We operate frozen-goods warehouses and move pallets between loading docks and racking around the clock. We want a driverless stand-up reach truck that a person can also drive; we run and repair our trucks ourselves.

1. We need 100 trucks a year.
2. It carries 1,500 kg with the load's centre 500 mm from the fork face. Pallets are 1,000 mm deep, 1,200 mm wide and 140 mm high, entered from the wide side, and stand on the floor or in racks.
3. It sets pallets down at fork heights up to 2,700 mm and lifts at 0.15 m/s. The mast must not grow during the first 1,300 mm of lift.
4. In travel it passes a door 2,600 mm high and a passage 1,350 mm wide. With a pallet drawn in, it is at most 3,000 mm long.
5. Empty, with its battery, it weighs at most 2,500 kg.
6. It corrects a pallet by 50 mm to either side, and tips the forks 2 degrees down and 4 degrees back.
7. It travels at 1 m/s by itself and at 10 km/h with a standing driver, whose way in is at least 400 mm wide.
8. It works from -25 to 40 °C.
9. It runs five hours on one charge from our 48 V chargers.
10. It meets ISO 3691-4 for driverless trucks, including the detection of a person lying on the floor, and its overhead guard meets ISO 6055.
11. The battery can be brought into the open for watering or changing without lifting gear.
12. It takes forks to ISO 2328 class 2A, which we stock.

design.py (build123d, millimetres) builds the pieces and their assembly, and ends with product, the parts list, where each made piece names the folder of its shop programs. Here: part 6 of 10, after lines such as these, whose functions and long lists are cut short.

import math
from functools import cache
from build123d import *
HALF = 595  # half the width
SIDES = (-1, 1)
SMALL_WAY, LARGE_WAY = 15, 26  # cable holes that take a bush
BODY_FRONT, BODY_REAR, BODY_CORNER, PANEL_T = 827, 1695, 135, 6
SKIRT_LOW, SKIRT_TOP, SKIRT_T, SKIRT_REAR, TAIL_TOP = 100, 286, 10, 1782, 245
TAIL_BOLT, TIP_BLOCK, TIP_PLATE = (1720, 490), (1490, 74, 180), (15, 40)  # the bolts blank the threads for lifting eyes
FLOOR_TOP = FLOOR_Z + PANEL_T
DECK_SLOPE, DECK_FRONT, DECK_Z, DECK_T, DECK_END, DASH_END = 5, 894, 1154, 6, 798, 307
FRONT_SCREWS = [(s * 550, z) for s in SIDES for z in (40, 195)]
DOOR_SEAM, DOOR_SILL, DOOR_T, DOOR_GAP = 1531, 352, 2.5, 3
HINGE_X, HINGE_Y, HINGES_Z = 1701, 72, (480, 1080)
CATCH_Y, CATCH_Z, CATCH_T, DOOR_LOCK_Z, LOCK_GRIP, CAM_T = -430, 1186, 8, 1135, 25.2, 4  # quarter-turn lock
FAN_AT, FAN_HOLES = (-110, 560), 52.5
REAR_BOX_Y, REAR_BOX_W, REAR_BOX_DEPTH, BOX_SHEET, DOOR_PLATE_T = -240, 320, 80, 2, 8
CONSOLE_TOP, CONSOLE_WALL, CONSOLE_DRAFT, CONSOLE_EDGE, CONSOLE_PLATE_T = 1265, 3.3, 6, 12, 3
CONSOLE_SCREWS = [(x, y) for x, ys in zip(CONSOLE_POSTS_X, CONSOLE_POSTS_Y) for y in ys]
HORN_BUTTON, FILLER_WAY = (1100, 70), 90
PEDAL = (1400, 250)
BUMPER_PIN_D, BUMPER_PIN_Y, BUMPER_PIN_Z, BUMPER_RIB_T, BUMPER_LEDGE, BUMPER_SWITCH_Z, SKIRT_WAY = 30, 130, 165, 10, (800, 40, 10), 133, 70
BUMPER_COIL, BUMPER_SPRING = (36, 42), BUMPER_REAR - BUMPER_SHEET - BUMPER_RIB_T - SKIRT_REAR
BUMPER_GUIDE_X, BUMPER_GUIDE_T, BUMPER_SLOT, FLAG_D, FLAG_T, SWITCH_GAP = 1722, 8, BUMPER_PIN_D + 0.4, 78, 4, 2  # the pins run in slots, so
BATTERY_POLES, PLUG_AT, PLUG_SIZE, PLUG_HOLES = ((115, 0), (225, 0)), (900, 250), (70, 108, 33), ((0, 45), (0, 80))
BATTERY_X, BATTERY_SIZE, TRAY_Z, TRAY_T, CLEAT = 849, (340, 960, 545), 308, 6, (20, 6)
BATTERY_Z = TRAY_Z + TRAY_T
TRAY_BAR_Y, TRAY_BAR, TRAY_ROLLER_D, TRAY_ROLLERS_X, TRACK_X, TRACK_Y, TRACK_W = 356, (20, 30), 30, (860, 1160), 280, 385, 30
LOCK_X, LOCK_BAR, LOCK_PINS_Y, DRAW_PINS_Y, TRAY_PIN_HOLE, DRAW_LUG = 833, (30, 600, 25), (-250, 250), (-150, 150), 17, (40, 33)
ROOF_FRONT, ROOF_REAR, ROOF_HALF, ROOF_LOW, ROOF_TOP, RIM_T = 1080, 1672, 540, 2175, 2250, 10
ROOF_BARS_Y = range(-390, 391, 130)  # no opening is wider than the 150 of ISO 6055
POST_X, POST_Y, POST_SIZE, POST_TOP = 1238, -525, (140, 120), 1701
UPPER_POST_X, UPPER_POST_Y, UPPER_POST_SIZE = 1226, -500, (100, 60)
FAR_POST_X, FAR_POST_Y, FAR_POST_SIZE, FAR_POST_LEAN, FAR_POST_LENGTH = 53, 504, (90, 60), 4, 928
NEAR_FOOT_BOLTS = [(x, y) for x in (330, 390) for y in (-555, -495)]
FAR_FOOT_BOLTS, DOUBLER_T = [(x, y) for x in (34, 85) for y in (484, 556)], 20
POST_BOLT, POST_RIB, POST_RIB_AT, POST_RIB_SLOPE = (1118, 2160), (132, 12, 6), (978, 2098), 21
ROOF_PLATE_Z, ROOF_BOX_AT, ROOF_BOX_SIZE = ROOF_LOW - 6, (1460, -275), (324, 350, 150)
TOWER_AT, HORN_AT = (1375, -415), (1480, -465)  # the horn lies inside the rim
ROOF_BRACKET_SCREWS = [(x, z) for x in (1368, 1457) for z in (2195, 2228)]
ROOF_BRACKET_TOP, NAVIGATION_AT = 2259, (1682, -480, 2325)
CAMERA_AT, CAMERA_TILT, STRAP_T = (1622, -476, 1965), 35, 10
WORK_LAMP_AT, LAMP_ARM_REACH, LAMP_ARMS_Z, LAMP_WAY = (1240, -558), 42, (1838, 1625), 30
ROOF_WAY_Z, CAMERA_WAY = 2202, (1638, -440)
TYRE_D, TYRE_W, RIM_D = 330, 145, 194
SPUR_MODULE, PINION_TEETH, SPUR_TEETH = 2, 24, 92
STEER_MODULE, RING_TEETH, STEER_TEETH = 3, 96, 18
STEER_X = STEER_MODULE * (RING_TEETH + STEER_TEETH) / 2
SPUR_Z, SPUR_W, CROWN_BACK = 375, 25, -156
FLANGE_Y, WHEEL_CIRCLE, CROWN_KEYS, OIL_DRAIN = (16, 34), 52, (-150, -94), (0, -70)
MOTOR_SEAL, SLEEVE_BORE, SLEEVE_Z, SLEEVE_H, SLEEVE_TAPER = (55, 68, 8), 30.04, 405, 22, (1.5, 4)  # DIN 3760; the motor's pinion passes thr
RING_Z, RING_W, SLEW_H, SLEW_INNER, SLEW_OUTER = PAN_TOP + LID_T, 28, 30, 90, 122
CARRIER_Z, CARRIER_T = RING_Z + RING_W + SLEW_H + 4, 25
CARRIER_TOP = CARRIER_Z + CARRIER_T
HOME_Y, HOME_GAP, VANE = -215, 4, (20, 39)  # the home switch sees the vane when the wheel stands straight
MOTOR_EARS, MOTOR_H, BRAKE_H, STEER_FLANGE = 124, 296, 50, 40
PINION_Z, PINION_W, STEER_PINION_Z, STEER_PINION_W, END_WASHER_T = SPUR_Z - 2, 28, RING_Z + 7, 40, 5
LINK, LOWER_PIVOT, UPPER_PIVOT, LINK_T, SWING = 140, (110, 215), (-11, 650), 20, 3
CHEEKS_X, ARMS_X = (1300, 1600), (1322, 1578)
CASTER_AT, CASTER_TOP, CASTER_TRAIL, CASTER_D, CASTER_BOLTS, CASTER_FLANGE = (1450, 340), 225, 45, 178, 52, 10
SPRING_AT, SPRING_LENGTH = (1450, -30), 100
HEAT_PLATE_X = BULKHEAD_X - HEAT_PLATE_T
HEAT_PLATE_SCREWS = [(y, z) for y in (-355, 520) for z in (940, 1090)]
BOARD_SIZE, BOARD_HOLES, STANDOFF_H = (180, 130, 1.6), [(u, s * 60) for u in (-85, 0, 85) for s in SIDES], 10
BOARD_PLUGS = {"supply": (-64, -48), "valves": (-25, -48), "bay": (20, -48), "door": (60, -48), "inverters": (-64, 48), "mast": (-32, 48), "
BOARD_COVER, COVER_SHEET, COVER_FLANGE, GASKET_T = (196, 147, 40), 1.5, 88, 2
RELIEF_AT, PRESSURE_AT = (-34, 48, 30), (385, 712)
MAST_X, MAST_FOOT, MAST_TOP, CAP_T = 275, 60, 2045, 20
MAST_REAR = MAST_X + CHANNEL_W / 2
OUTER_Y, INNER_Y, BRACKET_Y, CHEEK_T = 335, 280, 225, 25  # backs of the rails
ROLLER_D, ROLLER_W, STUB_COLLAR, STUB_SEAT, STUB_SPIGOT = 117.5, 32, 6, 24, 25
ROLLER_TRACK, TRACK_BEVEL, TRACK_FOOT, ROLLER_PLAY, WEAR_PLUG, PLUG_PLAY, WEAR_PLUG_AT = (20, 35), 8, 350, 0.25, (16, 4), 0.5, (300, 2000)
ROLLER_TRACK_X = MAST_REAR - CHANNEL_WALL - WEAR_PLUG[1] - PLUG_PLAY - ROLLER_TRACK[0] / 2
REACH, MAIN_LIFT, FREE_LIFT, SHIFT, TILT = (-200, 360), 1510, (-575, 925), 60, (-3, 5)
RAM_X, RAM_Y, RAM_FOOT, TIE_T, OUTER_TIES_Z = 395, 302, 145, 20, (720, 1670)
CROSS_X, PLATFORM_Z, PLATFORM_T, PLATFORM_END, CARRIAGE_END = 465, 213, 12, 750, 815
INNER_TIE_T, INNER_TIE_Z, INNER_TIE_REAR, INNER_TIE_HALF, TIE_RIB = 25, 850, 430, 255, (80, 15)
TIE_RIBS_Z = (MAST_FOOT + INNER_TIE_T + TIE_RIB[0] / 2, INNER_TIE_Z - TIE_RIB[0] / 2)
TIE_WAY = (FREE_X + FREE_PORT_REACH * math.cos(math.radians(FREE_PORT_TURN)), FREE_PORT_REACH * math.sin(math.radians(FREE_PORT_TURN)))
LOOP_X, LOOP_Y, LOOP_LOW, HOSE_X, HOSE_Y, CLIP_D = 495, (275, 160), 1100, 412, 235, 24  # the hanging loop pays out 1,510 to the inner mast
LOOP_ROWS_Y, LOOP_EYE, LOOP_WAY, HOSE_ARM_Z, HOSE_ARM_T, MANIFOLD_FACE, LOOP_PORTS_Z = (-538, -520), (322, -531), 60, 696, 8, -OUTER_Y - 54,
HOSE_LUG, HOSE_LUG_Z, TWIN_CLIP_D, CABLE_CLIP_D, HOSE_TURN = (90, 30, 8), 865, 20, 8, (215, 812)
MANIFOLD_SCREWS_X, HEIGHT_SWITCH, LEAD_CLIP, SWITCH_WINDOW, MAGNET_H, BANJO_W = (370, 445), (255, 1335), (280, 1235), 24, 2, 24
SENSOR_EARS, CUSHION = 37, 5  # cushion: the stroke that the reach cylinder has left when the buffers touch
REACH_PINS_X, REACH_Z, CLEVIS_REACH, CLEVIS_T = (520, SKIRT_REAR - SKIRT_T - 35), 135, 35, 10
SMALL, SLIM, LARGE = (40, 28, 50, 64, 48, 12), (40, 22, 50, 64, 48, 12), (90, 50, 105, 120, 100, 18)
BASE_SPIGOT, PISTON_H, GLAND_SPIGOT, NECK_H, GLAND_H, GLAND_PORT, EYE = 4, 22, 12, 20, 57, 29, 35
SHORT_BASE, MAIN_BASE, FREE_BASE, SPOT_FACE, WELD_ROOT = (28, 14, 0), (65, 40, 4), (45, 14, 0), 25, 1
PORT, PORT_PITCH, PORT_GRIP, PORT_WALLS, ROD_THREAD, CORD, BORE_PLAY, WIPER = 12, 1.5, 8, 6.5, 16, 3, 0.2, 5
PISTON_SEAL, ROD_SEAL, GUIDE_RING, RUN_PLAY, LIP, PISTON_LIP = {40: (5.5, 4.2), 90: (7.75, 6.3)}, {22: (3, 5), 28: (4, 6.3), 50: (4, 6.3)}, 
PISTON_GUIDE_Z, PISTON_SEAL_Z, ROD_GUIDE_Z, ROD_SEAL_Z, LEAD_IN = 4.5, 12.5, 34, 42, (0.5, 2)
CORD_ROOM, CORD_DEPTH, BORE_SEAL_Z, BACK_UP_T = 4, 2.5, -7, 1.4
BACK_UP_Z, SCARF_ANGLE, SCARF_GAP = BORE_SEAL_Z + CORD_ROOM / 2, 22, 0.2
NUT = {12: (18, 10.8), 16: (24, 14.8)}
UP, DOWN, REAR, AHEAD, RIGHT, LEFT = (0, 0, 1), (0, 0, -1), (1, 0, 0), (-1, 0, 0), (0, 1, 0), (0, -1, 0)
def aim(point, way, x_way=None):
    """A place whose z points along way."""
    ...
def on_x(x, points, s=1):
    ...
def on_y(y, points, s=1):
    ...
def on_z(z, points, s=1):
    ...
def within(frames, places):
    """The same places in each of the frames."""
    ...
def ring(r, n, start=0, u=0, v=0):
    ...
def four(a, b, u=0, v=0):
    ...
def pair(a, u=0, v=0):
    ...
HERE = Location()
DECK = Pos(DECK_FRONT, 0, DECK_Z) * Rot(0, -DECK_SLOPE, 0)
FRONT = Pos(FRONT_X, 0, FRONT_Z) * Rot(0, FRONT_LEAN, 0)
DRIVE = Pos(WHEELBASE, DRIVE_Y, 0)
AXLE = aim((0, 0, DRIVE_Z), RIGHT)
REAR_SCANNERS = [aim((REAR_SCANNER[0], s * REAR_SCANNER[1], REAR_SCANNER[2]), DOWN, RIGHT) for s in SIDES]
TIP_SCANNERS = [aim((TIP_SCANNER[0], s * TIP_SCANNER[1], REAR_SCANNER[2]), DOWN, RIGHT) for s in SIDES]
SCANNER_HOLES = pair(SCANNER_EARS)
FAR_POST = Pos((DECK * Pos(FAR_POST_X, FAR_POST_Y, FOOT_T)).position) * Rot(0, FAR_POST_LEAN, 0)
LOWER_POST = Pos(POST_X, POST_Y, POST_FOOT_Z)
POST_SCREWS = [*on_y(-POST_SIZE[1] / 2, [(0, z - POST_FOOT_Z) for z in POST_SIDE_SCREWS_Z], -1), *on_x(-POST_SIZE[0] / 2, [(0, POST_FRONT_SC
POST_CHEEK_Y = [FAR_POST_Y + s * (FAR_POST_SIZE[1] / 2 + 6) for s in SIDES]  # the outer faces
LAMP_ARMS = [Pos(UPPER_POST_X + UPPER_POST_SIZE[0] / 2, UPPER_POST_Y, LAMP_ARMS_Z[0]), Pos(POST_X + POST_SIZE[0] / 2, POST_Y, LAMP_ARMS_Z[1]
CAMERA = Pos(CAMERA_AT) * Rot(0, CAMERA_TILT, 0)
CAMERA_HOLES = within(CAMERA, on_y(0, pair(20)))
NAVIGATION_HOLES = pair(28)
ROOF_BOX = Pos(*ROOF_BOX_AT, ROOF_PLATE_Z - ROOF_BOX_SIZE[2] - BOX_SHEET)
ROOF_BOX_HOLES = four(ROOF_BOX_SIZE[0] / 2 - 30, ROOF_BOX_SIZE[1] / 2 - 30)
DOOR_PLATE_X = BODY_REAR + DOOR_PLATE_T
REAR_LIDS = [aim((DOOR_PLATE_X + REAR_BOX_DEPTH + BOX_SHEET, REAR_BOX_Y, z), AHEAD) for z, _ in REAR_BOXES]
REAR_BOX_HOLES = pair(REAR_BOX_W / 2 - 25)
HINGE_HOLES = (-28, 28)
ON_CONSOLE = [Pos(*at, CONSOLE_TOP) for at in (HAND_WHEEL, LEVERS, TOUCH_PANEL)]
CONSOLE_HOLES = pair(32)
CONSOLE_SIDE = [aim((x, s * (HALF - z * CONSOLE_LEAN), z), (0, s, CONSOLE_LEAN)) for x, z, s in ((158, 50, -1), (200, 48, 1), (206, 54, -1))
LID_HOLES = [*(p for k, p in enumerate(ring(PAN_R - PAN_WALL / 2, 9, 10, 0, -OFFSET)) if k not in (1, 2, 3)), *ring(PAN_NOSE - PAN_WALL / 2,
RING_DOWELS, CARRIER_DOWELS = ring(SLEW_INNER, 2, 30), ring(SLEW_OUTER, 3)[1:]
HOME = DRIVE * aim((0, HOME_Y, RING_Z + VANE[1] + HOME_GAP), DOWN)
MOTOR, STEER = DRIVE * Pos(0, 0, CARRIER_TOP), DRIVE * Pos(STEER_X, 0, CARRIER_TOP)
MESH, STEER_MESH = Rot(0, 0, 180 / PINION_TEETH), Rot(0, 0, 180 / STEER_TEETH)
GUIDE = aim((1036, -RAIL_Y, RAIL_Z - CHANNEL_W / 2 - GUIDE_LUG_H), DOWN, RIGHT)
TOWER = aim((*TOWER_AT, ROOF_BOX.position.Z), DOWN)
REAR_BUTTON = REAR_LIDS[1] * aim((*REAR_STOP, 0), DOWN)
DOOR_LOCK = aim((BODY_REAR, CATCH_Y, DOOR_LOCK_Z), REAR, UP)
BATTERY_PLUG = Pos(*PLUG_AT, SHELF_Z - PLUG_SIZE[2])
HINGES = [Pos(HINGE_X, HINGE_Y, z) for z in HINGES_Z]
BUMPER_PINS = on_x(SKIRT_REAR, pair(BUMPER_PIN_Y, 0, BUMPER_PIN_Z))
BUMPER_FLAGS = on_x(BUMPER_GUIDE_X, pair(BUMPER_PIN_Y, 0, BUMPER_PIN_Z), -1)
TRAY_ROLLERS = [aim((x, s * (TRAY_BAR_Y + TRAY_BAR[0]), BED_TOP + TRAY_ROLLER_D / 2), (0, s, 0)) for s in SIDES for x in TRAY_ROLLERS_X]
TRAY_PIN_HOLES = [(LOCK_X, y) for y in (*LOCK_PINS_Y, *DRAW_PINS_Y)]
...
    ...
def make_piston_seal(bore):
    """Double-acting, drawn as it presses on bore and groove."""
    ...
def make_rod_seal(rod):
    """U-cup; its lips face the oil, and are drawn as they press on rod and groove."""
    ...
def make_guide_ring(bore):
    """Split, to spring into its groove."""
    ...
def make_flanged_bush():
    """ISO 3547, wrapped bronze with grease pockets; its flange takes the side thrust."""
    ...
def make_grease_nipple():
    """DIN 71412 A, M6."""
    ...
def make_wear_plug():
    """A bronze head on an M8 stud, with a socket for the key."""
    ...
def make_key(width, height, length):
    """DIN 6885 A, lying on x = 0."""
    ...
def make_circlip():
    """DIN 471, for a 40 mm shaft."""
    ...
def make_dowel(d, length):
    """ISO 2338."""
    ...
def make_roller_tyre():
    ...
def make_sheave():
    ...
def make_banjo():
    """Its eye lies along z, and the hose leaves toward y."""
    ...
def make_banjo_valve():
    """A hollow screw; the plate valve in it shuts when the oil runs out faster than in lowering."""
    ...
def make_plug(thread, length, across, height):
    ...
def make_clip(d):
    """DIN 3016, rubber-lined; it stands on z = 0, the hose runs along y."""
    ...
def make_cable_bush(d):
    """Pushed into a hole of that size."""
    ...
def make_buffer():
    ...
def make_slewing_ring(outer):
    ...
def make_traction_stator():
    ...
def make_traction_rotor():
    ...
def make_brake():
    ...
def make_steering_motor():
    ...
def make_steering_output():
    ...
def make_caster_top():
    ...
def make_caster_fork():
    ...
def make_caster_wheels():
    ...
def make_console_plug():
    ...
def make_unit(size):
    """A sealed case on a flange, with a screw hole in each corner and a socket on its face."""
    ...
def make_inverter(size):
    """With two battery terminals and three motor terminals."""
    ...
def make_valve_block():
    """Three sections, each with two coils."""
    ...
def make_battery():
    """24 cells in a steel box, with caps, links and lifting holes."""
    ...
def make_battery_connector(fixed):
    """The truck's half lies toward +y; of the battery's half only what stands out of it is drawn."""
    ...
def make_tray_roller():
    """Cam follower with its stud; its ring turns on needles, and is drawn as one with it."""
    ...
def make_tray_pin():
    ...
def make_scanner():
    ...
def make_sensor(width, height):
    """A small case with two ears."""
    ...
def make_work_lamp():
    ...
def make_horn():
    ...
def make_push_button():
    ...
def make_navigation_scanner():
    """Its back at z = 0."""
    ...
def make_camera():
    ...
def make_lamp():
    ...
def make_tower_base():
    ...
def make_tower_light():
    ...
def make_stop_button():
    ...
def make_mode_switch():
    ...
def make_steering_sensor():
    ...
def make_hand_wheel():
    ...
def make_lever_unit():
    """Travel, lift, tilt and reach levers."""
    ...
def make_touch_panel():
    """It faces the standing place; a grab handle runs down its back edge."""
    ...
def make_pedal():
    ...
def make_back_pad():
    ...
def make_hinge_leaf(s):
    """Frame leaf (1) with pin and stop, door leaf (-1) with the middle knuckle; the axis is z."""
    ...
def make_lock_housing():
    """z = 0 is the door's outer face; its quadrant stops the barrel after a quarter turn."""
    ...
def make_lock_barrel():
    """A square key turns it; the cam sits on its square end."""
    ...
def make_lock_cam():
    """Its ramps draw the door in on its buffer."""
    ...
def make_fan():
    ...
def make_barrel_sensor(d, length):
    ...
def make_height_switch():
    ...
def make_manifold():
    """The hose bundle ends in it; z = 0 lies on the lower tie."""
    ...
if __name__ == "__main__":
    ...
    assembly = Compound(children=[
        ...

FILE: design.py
        *[place * make_countersunk_screw(8, 30) for place in within(DRIVE, on_z(RING_Z, LID_HOLES))],  # Lid screw
        DRIVE * AXLE * make_wheel_rim(),  # Wheel rim-1
        DRIVE * AXLE * Pos(0, 0, -TYRE_W / 2) * make_tyre_band(TYRE_W, RIM_D),  # Drive tyre band-1
        DRIVE * AXLE * Pos(0, 0, -TYRE_W / 2) * make_tyre(TYRE_D, TYRE_W, RIM_D),  # Drive tyre-1
        *[place * make_hex_bolt(12, 35) for place in within(DRIVE * AXLE, on_z(FLANGE_Y[1] + 16, ring(WHEEL_CIRCLE, 6)))],  # Wheel bolt, thread lock
        DRIVE * Pos(0, 0, RING_Z) * make_ring_gear(),  # Ring gear-1
        DRIVE * Pos(0, 0, RING_Z + RING_W) * make_slewing_ring(False),  # Slewing inner ring-1
        DRIVE * Pos(0, 0, CARRIER_Z - SLEW_H) * make_slewing_ring(True),  # Slewing outer ring-1
        *[place * make_cap_screw(10, 60) for place in within(DRIVE, on_z(RING_Z + RING_W + SLEW_H - 12, ring(SLEW_INNER, 6)))],  # Ring screw
        *[place * make_dowel(8, 70) for place in within(DRIVE, on_z(RING_Z + RING_W + SLEW_H - 70, RING_DOWELS))],  # Ring dowel
        DRIVE * make_carrier_plate(),  # Carrier plate-1
        Pos(CHEEKS_X[0], 0, 0) * make_carrier_cheek(),  # Carrier cheek-1
        Pos(CHEEKS_X[1], 0, 0) * make_carrier_cheek(),  # Carrier cheek-2
        aim((CHEEKS_X[0] + LINK_T / 2, KNUCKLES[0][0] - 5, CARRIER_Z - 100), RIGHT) * make_flat_bar(CHEEKS_X[1] - CHEEKS_X[0] - LINK_T, 200, 10),  # Carrier web-1
        Pos(*SPRING_AT, CARRIER_TOP) * make_spring_boss(),  # Spring boss-2
        *[place * make_flanged_bush() for place in LINK_BUSHES(KNUCKLES)],  # Pivot bush
        *[place * make_cap_screw(10, 45) for place in within(DRIVE, on_z(CARRIER_TOP, ring(SLEW_OUTER, 6, 30)))],  # Slewing screw
        *[place * make_dowel(10, 40) for place in within(DRIVE, on_z(CARRIER_TOP - 40, CARRIER_DOWELS))],  # Carrier dowel
        HOME * make_barrel_sensor(18, 60),  # Home switch-1
        DRIVE * Pos(0, HOME_Y, CARRIER_TOP) * make_nut(18, 24, 4),  # Home switch nut-1
        MOTOR * make_traction_stator(),  # Traction stator-1
        MOTOR * MESH * make_traction_rotor(),  # Traction rotor-1
        DRIVE * Pos(0, 0, SLEEVE_Z) * make_seal_sleeve(),  # Seal sleeve-1
        DRIVE * MESH * Pos(7.5, 0, SPUR_Z) * make_key(6, 6, 24),  # Pinion key-1
        DRIVE * MESH * Pos(0, 0, PINION_Z) * make_pinion(SPUR_MODULE, PINION_TEETH, PINION_W, 22),  # Motor pinion-1
        DRIVE * aim((0, 0, PINION_Z), DOWN) * make_end_washer(),  # End washer-1
        DRIVE * aim((0, 0, PINION_Z), DOWN) * Pos(0, 0, END_WASHER_T) * make_countersunk_screw(6, 16),  # End screw, thread lock-1
        MOTOR * Pos(0, 0, MOTOR_H) * make_brake(),  # Brake-1
        *[place * make_cap_screw(8, 60) for place in within(MOTOR, on_z(MOTOR_H + BRAKE_H, ring(72, 3)))],  # Brake screw
        *[place * make_cap_screw(12, 35) for place in within(MOTOR, on_z(16, ring(MOTOR_EARS, 3, 60)))],  # Motor screw
        STEER * make_steering_motor(),  # Steering motor-1
        STEER * STEER_MESH * make_steering_output(),  # Steering output-1
        STEER * STEER_MESH * Pos(6.5, 0, STEER_PINION_Z + 2 - CARRIER_TOP) * make_key(6, 6, 36),  # Long key-1
        STEER * STEER_MESH * Pos(0, 0, STEER_PINION_Z - CARRIER_TOP) * make_pinion(STEER_MODULE, STEER_TEETH, STEER_PINION_W, 20),  # Steering pinion-1
        DRIVE * aim((STEER_X, 0, STEER_PINION_Z), DOWN) * make_end_washer(),  # End washer-2
        DRIVE * aim((STEER_X, 0, STEER_PINION_Z), DOWN) * Pos(0, 0, END_WASHER_T) * make_countersunk_screw(6, 16),  # End screw, thread lock-2
        *[place * make_cap_screw(8, 25) for place in within(STEER, on_z(12, four(STEER_FLANGE, STEER_FLANGE)))],  # Steering screw
        Pos(*SPRING_AT, CARRIER_TOP) * make_spacer(40, 56, SPRING_LENGTH),  # Suspension spring-1
        LINK_PINS(KNUCKLES[1:])[0] * make_pin(True),  # Pivot pin-3
        LINK_PINS(KNUCKLES[1:])[0] * PIN_NIPPLE * make_grease_nipple(),  # Grease nipple-3
        LINK_PINS(KNUCKLES[1:])[0] * PIN_SCREW * make_cap_screw(6, 16),  # Pin screw, thread lock-3
        LINK_PINS(KNUCKLES[1:])[1] * make_pin(True),  # Pivot pin-4
        LINK_PINS(KNUCKLES[1:])[1] * PIN_NIPPLE * make_grease_nipple(),  # Grease nipple-4
        LINK_PINS(KNUCKLES[1:])[1] * PIN_SCREW * make_cap_screw(6, 16),  # Pin screw, thread lock-4
        Pos(0, LOWER_PIVOT[0] - LINK / 2, LOWER_PIVOT[1]) * make_link_web(),  # Link web-2
        HERE * make_caster_plate(),  # Caster plate-1
        Pos(ARMS_X[0], 0, 0) * make_lower_arm(),  # Lower arm-1
        Pos(ARMS_X[1], 0, 0) * make_lower_arm(),  # Lower arm-2
        Pos(*CASTER_AT, CASTER_TOP) * make_caster_top(),  # Caster top-1
        Pos(*CASTER_AT, CASTER_TOP) * make_caster_fork(),  # Caster fork-1
        aim((CASTER_AT[0] + CASTER_TRAIL, CASTER_AT[1], CASTER_D / 2), RIGHT) * make_caster_wheels(),  # Caster wheels-1
        *[place * make_hex_bolt(12, 25) for place in on_z(CASTER_TOP - CASTER_FLANGE, pair(CASTER_BOLTS, CASTER_AT[0], CASTER_AT[1] - CASTER_BOLTS), -1)],  # Caster bolt, thread lock
        *[place * make_hex_bolt(12, 25) for place in on_z(CASTER_TOP - CASTER_FLANGE, pair(CASTER_BOLTS, CASTER_AT[0], CASTER_AT[1] + CASTER_BOLTS), -1)],  # Caster bolt, thread lock
        *[place * make_pin(True) for place in LINK_PINS([LOWER_PIVOT])],  # Pivot pin
        *[place * make_grease_nipple() for place in within(LINK_PINS([LOWER_PIVOT]), [PIN_NIPPLE])],  # Grease nipple
        *[place * make_cap_screw(6, 16) for place in within(LINK_PINS([LOWER_PIVOT]), [PIN_SCREW])],  # Pin screw, thread lock
        *[place * make_pin(True) for place in LINK_PINS(KNUCKLES[:1])],  # Pivot pin
        *[place * make_grease_nipple() for place in within(LINK_PINS(KNUCKLES[:1]), [PIN_NIPPLE])],  # Grease nipple
        *[place * make_cap_screw(6, 16) for place in within(LINK_PINS(KNUCKLES[:1]), [PIN_SCREW])],  # Pin screw, thread lock
        # Electrics behind the front panel
        HERE * make_heat_plate(),  # Heat plate-1
        ELECTRICS[0][1] * make_inverter(INVERTER),  # Traction inverter-1
        ELECTRICS[1][1] * make_inverter(INVERTER),  # Pump inverter-1
        ELECTRICS[2][1] * make_inverter(STEER_INVERTER),  # Steering inverter-1
        ELECTRICS[3][1] * make_unit(CONVERTER),  # Converter-1
        ELECTRICS[4][1] * make_inverter(CONTACTOR),  # Main contactor-1
        *[place * make_cap_screw(5, 12) for place in unit_holes(ELECTRICS, FLANGE_T)],  # Unit screw
        *[place * make_hex_spacer(3, 5.5, STANDOFF_H, 6) for place in within(BOARD_AT, on_z(0, BOARD_HOLES))],  # Board spacer
        BOARD_AT * Pos(0, 0, STANDOFF_H) * make_controller_board(),  # Controller board-1
        *[place * make_cap_screw(3, 6) for place in within(BOARD_AT, on_z(STANDOFF_H + BOARD_SIZE[2], BOARD_HOLES))],  # Board screw
        BOARD_AT * make_board_gasket(),  # Board gasket-1
        BOARD_COVER_AT * make_board_cover(),  # Board cover-1
        *[place * make_board_cover_end() for place in within(BOARD_COVER_AT, on_z(0, pair((BOARD_COVER[0] - COVER_SHEET) / 2)))],  # Board cover end
        *[place * make_cable_bush(SMALL_WAY) for place in within(BOARD_COVER_AT, on_z(BOARD_COVER[2], BOARD_PLUGS.values()))],  # Board grommet
        *[place * make_cap_screw(4, 10) for place in within(BOARD_COVER_AT, on_z(COVER_SHEET, BOARD_COVER_HOLES))],  # Board cover screw, thread lock
        *[place * make_cap_screw(8, 16) for place in on_x(HEAT_PLATE_X, HEAT_PLATE_SCREWS, -1)],  # Heat plate screw
        VALVE_AT * make_valve_block(),  # Valve block-1
        VALVE_AT * aim(RELIEF_AT, RIGHT) * make_plug(20, 20, 24, 35),  # Lift relief valve-1
        *[place * make_cap_screw(6, 14) for place in unit_holes([(VALVE, VALVE_AT)], FLANGE_T)],  # Valve screw
        GUIDE * make_sensor(40, 46),  # Guide sensor-1
        *[place * make_cap_screw(6, 16) for place in within(GUIDE, on_z(FLANGE_T, pair(SENSOR_EARS)))],  # Sensor screw
        BATTERY_PLUG * make_battery_connector(True),  # Battery socket-1
        BATTERY_PLUG * make_battery_connector(False),  # Battery plug-1
        *[place * make_cap_screw(6, 40) for place in within(BATTERY_PLUG, on_z(0, PLUG_HOLES, -1))],  # Socket screw, thread lock
        HERE * make_tray_plate(),  # Tray plate-1
        *[place * make_tray_bar() for place in [Pos(0, s * (TRAY_BAR_Y + TRAY_BAR[0] / 2), 0) for s in SIDES]],  # Tray bar
        *[place * make_flat_bar(BATTERY_SIZE[0] - 6, *CLEAT) for place in [aim((BATTERY_X, s * (BATTERY_SIZE[1] / 2 + 1), BATTERY_Z + CLEAT[0] / 2), (0, s, 0)) for s in SIDES]],  # Tray cleat
        *[place * make_tray_roller() for place in TRAY_ROLLERS],  # Tray roller
        Pos(BATTERY_X, 0, BATTERY_Z) * make_battery(),  # Battery-1
        Pos(0, 0, BATTERY_Z) * make_battery_lock(),  # Battery lock-1
        *[place * make_tray_pin() for place in on_z(BATTERY_Z + LOCK_BAR[2], TRAY_PIN_HOLES[:2])],  # Tray pin
        # Standing place, console and guard
        Pos(*PEDAL, FLOOR_TOP) * make_pedal(),  # Presence pedal-1
        *[place * make_cap_screw(6, 12) for place in on_z(FLOOR_TOP + FLANGE_T, four(66, 41, *PEDAL))],  # Pedal screw
        Pos(0, 0, FLOOR_TOP) * make_floor_mat(),  # Floor mat-1
        Pos(0, HALF - PANEL_T, 0) * make_back_pad(),  # Back pad-1
        DECK * make_console(),  # Console-1
        *[place * make_steering_sensor() for place in ON_CONSOLE[:1]],  # Steering sensor
        *[place * make_hand_wheel() for place in ON_CONSOLE[:1]],  # Hand wheel
        *[place * make_lever_unit() for place in ON_CONSOLE[1:2]],  # Lever unit
        *[place * make_touch_panel() for place in ON_CONSOLE[2:]],  # Touch panel
        HERE * make_console_plate(),  # Console plate-1
        *[place * make_button_screw(5, 16) for place in within(ON_CONSOLE, on_z(-CONSOLE_WALL - CONSOLE_PLATE_T, CONSOLE_HOLES, -1))],  # Control screw
        *[place * make_spacer(22.2, 60, 1) for place in within(DECK, CONSOLE_SIDE[:2])],  # Stop label
        *[place * make_stop_button() for place in within(DECK, CONSOLE_SIDE[:2])],  # Stop button
        DECK * CONSOLE_SIDE[2] * make_mode_switch(),  # Mode switch-1
        Pos(*HORN_BUTTON, CONSOLE_TOP) * make_push_button(),  # Horn button-1
        Pos(*FILLER_AT, CONSOLE_TOP) * make_console_plug(),  # Console plug-1
        *[place * make_lock_nut(22, 30, 6) for place in within(within(DECK, CONSOLE_SIDE), [Pos(0, 0, -CONSOLE_WALL - 6)])],  # Panel nut
        *[place * make_spacer(6.3, 9, CONSOLE_WALL) for place in on_z(CONSOLE_TOP - CONSOLE_WALL, CONSOLE_SCREWS)],  # Console sleeve
        *[place * make_spacer(6.4, 18, 1.6) for place in on_z(CONSOLE_TOP, CONSOLE_SCREWS)],  # Console washer
        *[place * make_button_screw(6, 16) for place in on_z(CONSOLE_TOP + 1.6, CONSOLE_SCREWS)],  # Console screw
        HERE * make_roof_rim(),  # Roof rim-1
        aim((ROOF_FRONT, RIM_T - ROOF_HALF, (ROOF_LOW + ROOF_TOP) / 2), REAR) * make_flat_bar(2 * (ROOF_HALF - RIM_T), ROOF_TOP - ROOF_LOW, RIM_T),  # Roof front bar-1
        *[place * make_flat_bar(ROOF_REAR - ROOF_FRONT - 2 * RIM_T, 60, 8) for place in [aim((ROOF_FRONT + RIM_T, y - 4, ROOF_LOW + 30 if y < 0 else ROOF_TOP - 30), RIGHT) for y in ROOF_BARS_Y]],  # Roof bar
        HERE * make_roof_plate(),  # Roof plate-1
        HERE * make_camera_strap(),  # Camera strap-1
        Pos(UPPER_POST_X, UPPER_POST_Y, POST_TOP + 6) * make_upper_post(),  # Upper post-1
        Pos(UPPER_POST_X - UPPER_POST_SIZE[0] / 2, UPPER_POST_Y, ROOF_TOP - 5) * make_flat_bar(*UPPER_POST_SIZE, 5),  # Post lid-1
        HERE * make_roof_gusset(),  # Roof gusset-1
        HERE * make_post_cap(),  # Post cap-1
        LOWER_POST * make_lower_post(),  # Lower post-1
        *[place * make_button_screw(6, 10) for place in within(LOWER_POST, POST_SCREWS)],  # Post screw, thread lock
        DECK * make_near_foot(),  # Near foot-1
        *[place * make_lamp_arm() for place in LAMP_ARMS],  # Lamp arm
        *[place * make_post_cheek() for place in [Pos(0, y - s * 3, 0) for s, y in zip(SIDES, POST_CHEEK_Y)]],  # Post cheek
        aim((POST_RIB_AT[0], POST_CHEEK_Y[0], POST_RIB_AT[1]), LEFT) * Rot(0, 0, POST_RIB_SLOPE) * make_flat_bar(*POST_RIB),  # Post rib-1
        *[place * make_hex_bolt(8, 12) for place in [p for s, y in zip(SIDES, POST_CHEEK_Y) for p in on_y(y, [POST_BOLT], s)]],  # Post bolt, thread lock
        FAR_POST * make_far_post(),  # Far post-1
        FAR_POST * Pos(-FAR_POST_SIZE[0] / 2, 0, FAR_POST_LENGTH) * make_flat_bar(*FAR_POST_SIZE, 5),  # Far post lid-1
        Pos(1036, FAR_POST_Y, 1736) * Rot(0, -67.7, 0) * make_flat_bar(400, FAR_POST_SIZE[1], 5),  # Post back-1
        Pos(978, FAR_POST_Y, 2115) * Rot(0, -46.5, 0) * make_flat_bar(148, FAR_POST_SIZE[1], 5),  # Post brow-1
        DECK * make_far_foot(),  # Far foot-1
        *[place * make_cable_bush(SMALL_WAY) for place in [*within(LAMP_ARMS, on_x(0, [(0, -LAMP_WAY)])), Pos(*CAMERA_WAY, ROOF_LOW)]],  # Small cable bush
        Pos(*TOWER_AT, ROOF_LOW) * make_cable_bush(LARGE_WAY),  # Large cable bush-2
        *[place * make_cable_bush(LARGE_WAY) for place in on_x(UPPER_POST_X + UPPER_POST_SIZE[0] / 2, [(UPPER_POST_Y, ROOF_WAY_Z)])],  # Large cable bush
        *[place * make_cap_screw(12, 40) for place in within(DECK, on_z(-DECK_T - DOUBLER_T, NEAR_FOOT_BOLTS, -1))],  # Guard screw, thread lock
        *[place * make_cap_screw(12, 40) for place in within(DECK, on_z(-DECK_T - DOUBLER_T, FAR_FOOT_BOLTS, -1))],  # Guard screw, thread lock
        FRONT * make_front_panel(),  # Front panel-1
        *[place * make_button_screw(6, 12) for place in within(FRONT, on_x(0, FRONT_SCREWS, -1))],  # Panel screw, thread lock
        Pos(*WORK_LAMP_AT, POST_TOP + 6) * make_work_lamp(),  # Work lamp-1
        *[place * make_cap_screw(6, 12) for place in on_z(POST_TOP + 6 + FLANGE_T, pair(SENSOR_EARS, *WORK_LAMP_AT))],  # Lamp screw
        LAMP_ARMS[0] * Pos(LAMP_ARM_REACH, 0, 6) * make_lamp(),  # Amber lamp-1
        LAMP_ARMS[1] * Pos(LAMP_ARM_REACH, 0, 6) * make_lamp(),  # Tail lamp-1
        Pos(*HORN_AT, ROOF_LOW) * make_horn(),  # Horn-1
        *[place * make_cap_screw(6, 12) for place in on_z(ROOF_LOW + FLANGE_T, pair(SENSOR_EARS, *HORN_AT))],  # Horn screw, thread lock
        RADIO_AT * make_unit(RADIO),  # Radio unit-1
        *[place * make_cap_screw(5, 12) for place in unit_holes([(RADIO, RADIO_AT)], FLANGE_T)],  # Unit screw
        *[place * make_hex_spacer(6, 13, ROOF_BOX_SIZE[2], 6) for place in within(ROOF_BOX, on_z(ROOF_BOX_SIZE[2] + BOX_SHEET, ROOF_BOX_HOLES, -1))],  # Roof box spacer
        ROOF_BOX * make_roof_box(),  # Roof box-1
        TOWER * make_tower_base(),  # Tower green-1
        TOWER * Pos(0, 0, 48) * make_tower_light(),  # Tower amber-1
        TOWER * Pos(0, 0, 83) * make_tower_light(),  # Tower red-1
        *[place * make_lock_nut(22, 30, 6) for place in within([TOWER], [Pos(0, 0, -BOX_SHEET - 6)])],  # Panel nut
        *[place * make_button_screw(6, 12) for place in within(ROOF_BOX, on_z(0, ROOF_BOX_HOLES, -1))],  # Box screw, thread lock
        CAMERA * make_camera(),  # Obstacle camera-1
        *[place * make_cap_screw(5, 20) for place in within(CAMERA_HOLES, [Pos(0, 0, STRAP_T)])],  # Camera screw
        HERE * make_roof_bracket(),  # Roof bracket-1
        HERE * make_scanner_stand(),  # Scanner stand-1
        aim(NAVIGATION_AT, REAR) * make_navigation_scanner(),  # Navigation scanner-1
        *[place * make_cap_screw(6, 16) for place in within(aim(NAVIGATION_AT, REAR), on_z(6, NAVIGATION_HOLES))],  # Sensor screw
        *[place * make_hex_bolt(8, 12) for place in on_y(-ROOF_HALF - 4, ROOF_BRACKET_SCREWS, -1)],  # Bracket bolt, thread lock
        # Rear door and bumper
        *[place * make_buffer() for place in on_x(BODY_REAR - LOCK_GRIP + CATCH_T, [(CATCH_Y, CATCH_Z)])],  # Buffer
        HERE * make_door(),  # Door-1
        *[place * make_hinge_pad() for place in [Pos(BODY_REAR - DOOR_T, HINGE_Y - 30, z) for z in HINGES_Z]],  # Hinge pad
        HERE * make_door_plate(),  # Door plate-1
        *[place * make_cable_bush(SMALL_WAY) for place in on_x(DOOR_PLATE_X, DOOR_CABLES)],  # Small cable bush
        DOOR_LOCK * make_lock_housing(),  # Door lock-1
        DOOR_LOCK * make_lock_barrel(),  # Lock barrel-1
        *[place * make_lock_nut(22, 30, 6) for place in within([DOOR_LOCK], [Pos(0, 0, -DOOR_T - 6)])],  # Panel nut
        DOOR_LOCK * make_lock_cam(),  # Lock cam-1
        DOOR_LOCK * aim((0, 0, -LOCK_GRIP - CAM_T), DOWN) * make_hex_bolt(6, 10),  # Cam bolt, thread lock-1
        *[place * make_hinge_leaf(-1) for place in HINGES],  # Door leaf
        *[place * make_hinge_leaf(1) for place in HINGES],  # Frame leaf
        *[place * make_button_screw(6, 12) for place in within(HINGES, on_x(BODY_REAR + 3 - HINGE_X, [(-30, k) for k in HINGE_HOLES]))],  # Hinge screw, thread lock
        aim((BODY_REAR - DOOR_T, *FAN_AT), AHEAD) * make_fan(),  # Fan-1
        *[place * make_button_screw(4, 12) for place in on_x(BODY_REAR, four(FAN_HOLES, FAN_HOLES, *FAN_AT))],  # Fan screw
        DOOR_UNITS[0][1] * make_unit(COMPUTER),  # Navigation computer-1
        DOOR_UNITS[1][1] * make_unit(SAFETY_UNIT),  # Safety controller-1
        *[place * make_cap_screw(5, 12) for place in unit_holes(DOOR_UNITS, FLANGE_T)],  # Unit screw
        *[place * make_hex_spacer(6, 13, REAR_BOX_DEPTH, 6) for place in within(REAR_LIDS, on_z(REAR_BOX_DEPTH + BOX_SHEET, REAR_BOX_HOLES, -1))],  # Rear box spacer
        *[place * make_computer_box() for place in REAR_LIDS[:1]],  # Computer box
        *[place * make_safety_box() for place in REAR_LIDS[1:]],  # Safety box
        REAR_BUTTON * make_spacer(22.2, 60, 1),  # Stop label-3
        REAR_BUTTON * make_stop_button(),  # Stop button-3
        *[place * make_lock_nut(22, 30, 6) for place in within([REAR_BUTTON], [Pos(0, 0, -BOX_SHEET - 6)])],  # Panel nut
        Pos(*HORN_BUTTON, CONSOLE_TOP - CONSOLE_WALL - 6) * make_lock_nut(22, 30, 6),  # Panel nut-7
        *[place * make_button_screw(6, 12) for place in within(REAR_LIDS, on_z(0, REAR_BOX_HOLES, -1))],  # Box screw, thread lock
        *[place * make_button_screw(6, 10) for place in within(HINGES, on_x(BODY_REAR + 3 - HINGE_X, [(30, k) for k in HINGE_HOLES]))],  # Hinge post screw, thread lock
        *[place * make_hex_bolt(12, 20) for place in on_z(TAIL_TOP, [(TAIL_BOLT[0], s * TAIL_BOLT[1]) for s in SIDES])],  # Tail bolt
        aim((SKIRT_REAR, SKIRT_WAY, BUMPER_PIN_Z), REAR) * make_cable_bush(SMALL_WAY),  # Small cable bush-12
        *[place * make_scanner() for place in REAR_SCANNERS + TIP_SCANNERS],  # Safety scanner
        *[place * make_cap_screw(5, 14) for place in within(REAR_SCANNERS + TIP_SCANNERS, on_z(5, SCANNER_HOLES))],  # Scanner screw
        *[place * make_barrel_sensor(12, 60) for place in on_x(BUMPER_GUIDE_X + SWITCH_GAP, pair(BUMPER_PIN_Y, 0, BUMPER_SWITCH_Z), -1)],  # Bumper switch
        *[place * make_nut(12, NUT[12][0], 6) for place in on_x(SKIRT_REAR - SKIRT_T, pair(BUMPER_PIN_Y, 0, BUMPER_SWITCH_Z), -1)],  # Switch nut
        HERE * make_bumper_top(),  # Bumper top-1
        HERE * make_bumper_shell(),  # Bumper shell-1
        *[place * make_bumper_rib() for place in [Pos(SKIRT_REAR + BUMPER_SPRING, s * BUMPER_PIN_Y, 0) for s in SIDES]],  # Bumper rib
        *[place * make_bumper_pin() for place in BUMPER_PINS],  # Bumper pin
        *[place * make_spacer(*BUMPER_COIL, BUMPER_SPRING) for place in BUMPER_PINS],  # Bumper spring
        *[place * make_spacer(12.5, FLAG_D, FLAG_T) for place in BUMPER_FLAGS],  # Bumper flag
        *[place * make_flange_nut() for place in within(BUMPER_FLAGS, [Pos(0, 0, FLAG_T)])],  # Bumper nut, thread lock
        # Reach carriage and outer mast
        HERE * make_carriage_web(),  # Carriage web-1

        Pos(0, -(OUTER_Y + CHEEK_T / 2), 0) * make_carriage_cheek(),  # Carriage cheek-1
        Pos(0, (OUTER_Y + CHEEK_T / 2), 0) * make_carriage_cheek(),  # Carriage cheek-2
        HERE * make_carriage_foot(),  # Carriage foot-1
        *[place * make_clevis_lug() for place in clevis((REACH_PINS_X[0], 0, REACH_Z), AHEAD)],  # Clevis lug
        HERE * make_platform(),  # Platform-1
        *[place * make_draw_lug() for place in on_z(PLATFORM_Z + PLATFORM_T, [(LOCK_X - REACH[1], y) for y in DRAW_PINS_Y])],  # Draw lug
        *[place * make_roller_stub() for place in REACH_STUBS],  # Roller stub
        Pos(0, 0, OUTER_TIES_Z[0]) * make_outer_tie(True),  # Lower outer tie-1
        aim((MAST_X, -OUTER_Y, MAST_FOOT), RIGHT, UP) * make_outer_rail(-1),  # Left outer rail-1
        aim((MAST_X, OUTER_Y, MAST_FOOT), LEFT, UP) * make_outer_rail(1),  # Right outer rail-1
        Pos(0, 0, OUTER_TIES_Z[1]) * make_outer_tie(False),  # Upper outer tie-1
        Pos(0, -(OUTER_Y + 7.5), 0) * make_sheave_bracket(),  # Sheave bracket-1
        Pos(0, (OUTER_Y + 7.5), 0) * make_sheave_bracket(),  # Sheave bracket-2
        RAIL_BLOCK_AT * make_rail_block(),  # Rail block-1
        *[place * make_hex_bolt(6, 30) for place in within(RAIL_BLOCK_AT, RAIL_BLOCK_HOLES)],  # Block bolt, thread lock
        HERE * make_hose_arm(),  # Hose arm-1
        Pos(*LOOP_EYE, HOSE_ARM_Z + HOSE_ARM_T) * make_cable_bush(LOOP_WAY),  # Loop bush-1
        *[place * make_roller_stub() for place in HOSE_STUBS],  # Roller stub
        WIRE_ENDS[0] * make_plug(6, 8, 10, 8),  # Wire end-1
        *[place * make_wear_plug() for place in WEAR_PLUGS],  # Wear plug, thread lock
        REACH_STUBS[0] * Pos(0, 0, STUB_COLLAR) * make_spacer(40, 56, STUB_SEAT),  # Roller inner ring-1
        REACH_STUBS[0] * Pos(0, 0, STUB_COLLAR) * make_roller_tyre(),  # Roller tyre-1
        REACH_STUBS[1] * Pos(0, 0, STUB_COLLAR) * make_spacer(40, 56, STUB_SEAT),  # Roller inner ring-2
        REACH_STUBS[1] * Pos(0, 0, STUB_COLLAR) * make_roller_tyre(),  # Roller tyre-2
        REACH_STUBS[2] * Pos(0, 0, STUB_COLLAR) * make_spacer(40, 56, STUB_SEAT),  # Roller inner ring-3
        REACH_STUBS[2] * Pos(0, 0, STUB_COLLAR) * make_roller_tyre(),  # Roller tyre-3
        REACH_STUBS[3] * Pos(0, 0, STUB_COLLAR) * make_spacer(40, 56, STUB_SEAT),  # Roller inner ring-4
        REACH_STUBS[3] * Pos(0, 0, STUB_COLLAR) * make_roller_tyre(),  # Roller tyre-4
        *[place * make_circlip() for place in within(REACH_STUBS, [Pos(0, 0, STUB_COLLAR + STUB_SEAT + 0.05)])],  # Circlip
        HOSE_STUBS[0] * Pos(0, 0, STUB_COLLAR) * make_spacer(40, 56, STUB_SEAT),  # Sheave inner ring-1
        HOSE_STUBS[0] * Pos(0, 0, STUB_COLLAR) * make_sheave(),  # Sheave-1
        HOSE_STUBS[1] * Pos(0, 0, STUB_COLLAR) * make_spacer(40, 56, STUB_SEAT),  # Sheave inner ring-2
        HOSE_STUBS[1] * Pos(0, 0, STUB_COLLAR) * make_sheave(),  # Sheave-2
        *[place * make_circlip() for place in within(HOSE_STUBS, [Pos(0, 0, STUB_COLLAR + STUB_SEAT + 0.05)])],  # Circlip
        MAIN_RAMS[0].tube * make_barrel(SMALL, MAIN_RAMS[0].barrel),  # Main barrel-1
        MAIN_RAMS[0].at * make_cylinder_base(SMALL, MAIN_BASE),  # Main cylinder base-1
        MAIN_RAMS[0].head * make_cylinder_neck(SMALL),  # Small cylinder neck-1
        MAIN_RAMS[0].piston * Pos(0, 0, PISTON_H) * make_rod(SMALL, MAIN_RAMS[0].rod),  # Main rod-1
        MAIN_RAMS[0].piston * make_piston(SMALL),  # Small piston-1
        MAIN_RAMS[0].piston * Pos(0, 0, PISTON_SEAL_Z) * make_piston_seal(SMALL[0]),  # Small piston seal-1
        MAIN_RAMS[0].piston * Pos(0, 0, PISTON_GUIDE_Z) * make_guide_ring(SMALL[0] - 2 * GUIDE_RING[0]),  # Small piston guide-1
        MAIN_RAMS[0].head * make_gland(SMALL),  # Small gland-1
        MAIN_RAMS[0].head * Pos(0, 0, BORE_SEAL_Z) * make_o_ring(SMALL[0] - 2 * CORD_DEPTH),  # Small bore seal-1
        MAIN_RAMS[0].head * Pos(0, 0, BACK_UP_Z) * make_back_up_ring(SMALL[0]),  # Small back-up ring-1
        MAIN_RAMS[0].head * Pos(0, 0, ROD_GUIDE_Z) * make_guide_ring(SMALL[1]),  # Small rod guide-1
        MAIN_RAMS[0].head * Pos(0, 0, ROD_SEAL_Z) * make_rod_seal(SMALL[1]),  # Small rod seal-1
        MAIN_RAMS[0].head * Pos(0, 0, GLAND_H - WIPER) * make_spacer(SMALL[1], SMALL[1] + 2 * WIPER + 0.08, WIPER),  # Small wiper-1
        MAIN_RAMS[1].tube * make_barrel(SMALL, MAIN_RAMS[1].barrel),  # Main barrel-2
        MAIN_RAMS[1].at * make_cylinder_base(SMALL, MAIN_BASE),  # Main cylinder base-2
        MAIN_RAMS[1].head * make_cylinder_neck(SMALL),  # Small cylinder neck-2
        MAIN_RAMS[1].piston * Pos(0, 0, PISTON_H) * make_rod(SMALL, MAIN_RAMS[1].rod),  # Main rod-2
        MAIN_RAMS[1].piston * make_piston(SMALL),  # Small piston-2
        MAIN_RAMS[1].piston * Pos(0, 0, PISTON_SEAL_Z) * make_piston_seal(SMALL[0]),  # Small piston seal-2
        MAIN_RAMS[1].piston * Pos(0, 0, PISTON_GUIDE_Z) * make_guide_ring(SMALL[0] - 2 * GUIDE_RING[0]),  # Small piston guide-2
        MAIN_RAMS[1].head * make_gland(SMALL),  # Small gland-2
        MAIN_RAMS[1].head * Pos(0, 0, BORE_SEAL_Z) * make_o_ring(SMALL[0] - 2 * CORD_DEPTH),  # Small bore seal-2
        MAIN_RAMS[1].head * Pos(0, 0, BACK_UP_Z) * make_back_up_ring(SMALL[0]),  # Small back-up ring-2
        MAIN_RAMS[1].head * Pos(0, 0, ROD_GUIDE_Z) * make_guide_ring(SMALL[1]),  # Small rod guide-2
        MAIN_RAMS[1].head * Pos(0, 0, ROD_SEAL_Z) * make_rod_seal(SMALL[1]),  # Small rod seal-2
        MAIN_RAMS[1].head * Pos(0, 0, GLAND_H - WIPER) * make_spacer(SMALL[1], SMALL[1] + 2 * WIPER + 0.08, WIPER),  # Small wiper-2
        *[place * make_spacer(17, 30, 3) for place in within([r.at for r in MAIN_RAMS], [aim((0, 0, -TIE_T), DOWN)])],  # Cylinder washer
        *[place * make_hex_bolt(16, 40) for place in within(within([r.at for r in MAIN_RAMS], [aim((0, 0, -TIE_T), DOWN)]), [Pos(0, 0, 3)])],  # Cylinder bolt, thread lock
        *[place * make_banjo() for place in [r.ports[0] for r in MAIN_RAMS]],  # Banjo
        *[place * make_banjo_valve() for place in within([r.ports[0] for r in MAIN_RAMS], [Pos(0, 0, BANJO_W)])],  # Ram burst valve
        *[place * make_plug(PORT, PORT_GRIP, 17, 8) for place in [r.ports[1] for r in MAIN_RAMS]],  # Breather plug
        SENSORS[1] * make_sensor(40, 62),  # Draw-wire sensor-2
        *[place * make_cap_screw(6, 16) for place in within(SENSORS[1], on_z(FLANGE_T, pair(SENSOR_EARS)))],  # Sensor screw
        aim((0, -OUTER_Y - 12, 0), LEFT) * make_manifold(),  # Hose manifold-1
        aim((0, -OUTER_Y - 12, 0), LEFT) * aim((*PRESSURE_AT, 21), LEFT) * make_plug(PORT, 12, 19, 50),  # Pressure sensor-1
        *[place * make_cap_screw(8, 50) for place in on_y(-OUTER_Y - 52, [(x, OUTER_TIES_Z[0] + TIE_T / 2) for x in MANIFOLD_SCREWS_X], -1)],  # Manifold screw
        SWITCH * make_height_switch(),  # Height switch-1
        *[place * make_hex_bolt(8, 16) for place in within(SWITCH, on_z(4, SWITCH_HOLES))],  # Switch bolt, thread lock
        SWITCH_CLIP * make_clip(5),  # Lead clip-1
        # Inner mast, lift bracket and free-lift cylinder
        Pos(0, 0, MAST_FOOT) * make_inner_tie(False),  # Lower inner tie-1
        *[place * make_inner_rail() for place in [aim((MAST_X, s * INNER_Y, MAST_FOOT), (0, -s, 0), UP) for s in SIDES]],  # Inner rail
        Pos(0, 0, INNER_TIE_Z) * make_inner_tie(True),  # Upper inner tie-1
        *[place * make_flat_bar(INNER_TIE_REAR - TIE_RIB[1] - MAST_REAR, *TIE_RIB) for place in [aim((MAST_REAR, (s * (2 * INNER_TIE_HALF - 20 - TIE_RIB[1]) - TIE_RIB[1]) / 2, z), RIGHT) for z in TIE_RIBS_Z for s in SIDES]],  # Tie gusset
        *[place * make_flat_bar(2 * INNER_TIE_HALF - 20, *TIE_RIB) for place in [aim((INNER_TIE_REAR - TIE_RIB[1], 10 - INNER_TIE_HALF, z), REAR) for z in TIE_RIBS_Z]],  # Tie rib
        HERE * make_mast_cap(),  # Mast cap-1
        *[place * make_roller_track() for place in [aim((ROLLER_TRACK_X, s * INNER_Y, TRACK_FOOT), (0, s, 0), UP) for s in SIDES]],  # Roller track
        *[place * make_roller_stub() for place in INNER_STUBS + TOP_STUBS],  # Roller stub
        INNER_STUBS[0] * Pos(0, 0, STUB_COLLAR) * make_spacer(40, 56, STUB_SEAT),  # Roller inner ring-5
        INNER_STUBS[0] * Pos(0, 0, STUB_COLLAR) * make_roller_tyre(),  # Roller tyre-5
        INNER_STUBS[1] * Pos(0, 0, STUB_COLLAR) * make_spacer(40, 56, STUB_SEAT),  # Roller inner ring-6
        INNER_STUBS[1] * Pos(0, 0, STUB_COLLAR) * make_roller_tyre(),  # Roller tyre-6
        TOP_STUBS[0] * Pos(0, 0, STUB_COLLAR) * make_spacer(40, 56, STUB_SEAT),  # Roller inner ring-7
        TOP_STUBS[0] * Pos(0, 0, STUB_COLLAR) * make_roller_tyre(),  # Roller tyre-7
        TOP_STUBS[1] * Pos(0, 0, STUB_COLLAR) * make_spacer(40, 56, STUB_SEAT),  # Roller inner ring-8
        TOP_STUBS[1] * Pos(0, 0, STUB_COLLAR) * make_roller_tyre(),  # Roller tyre-8
        *[place * make_circlip() for place in within(INNER_STUBS + TOP_STUBS, [Pos(0, 0, STUB_COLLAR + STUB_SEAT + 0.05)])],  # Circlip
        Pos(*TIE_WAY, INNER_TIE_Z + INNER_TIE_T) * make_cable_bush(LARGE_WAY),  # Large cable bush-4
        *[place * make_clip(CLIP_D) for place in [*CAP_CLIPS, TIE_CLIPS[0]]],  # Hose clip
        *[place * make_clip(CABLE_CLIP_D) for place in [TIE_CLIPS[1], BRACKET_CLIPS[1]]],  # Cable clip
        *[place * make_cap_screw(6, 12) for place in within([*CAP_CLIPS, *TIE_CLIPS, SWITCH_CLIP, *BRACKET_CLIPS], [Pos(0, 0, 3) * CLIP_SCREW])],  # Clip screw, thread lock
        WIRE_ENDS[1] * make_plug(6, 8, 10, 8),  # Wire end-2
        WIRE_ENDS[2] * make_plug(6, 8, 10, 8),  # Wire end-3
        aim((ROLLER_TRACK_X, -INNER_Y - ROLLER_TRACK[1], HEIGHT_SWITCH[1]), LEFT) * make_plug(8, 10, 13, MAGNET_H),  # Switch magnet-1
        HERE * make_anchor_plate(),  # Anchor plate-1
        HERE * make_bracket_beam(),  # Bracket beam-1
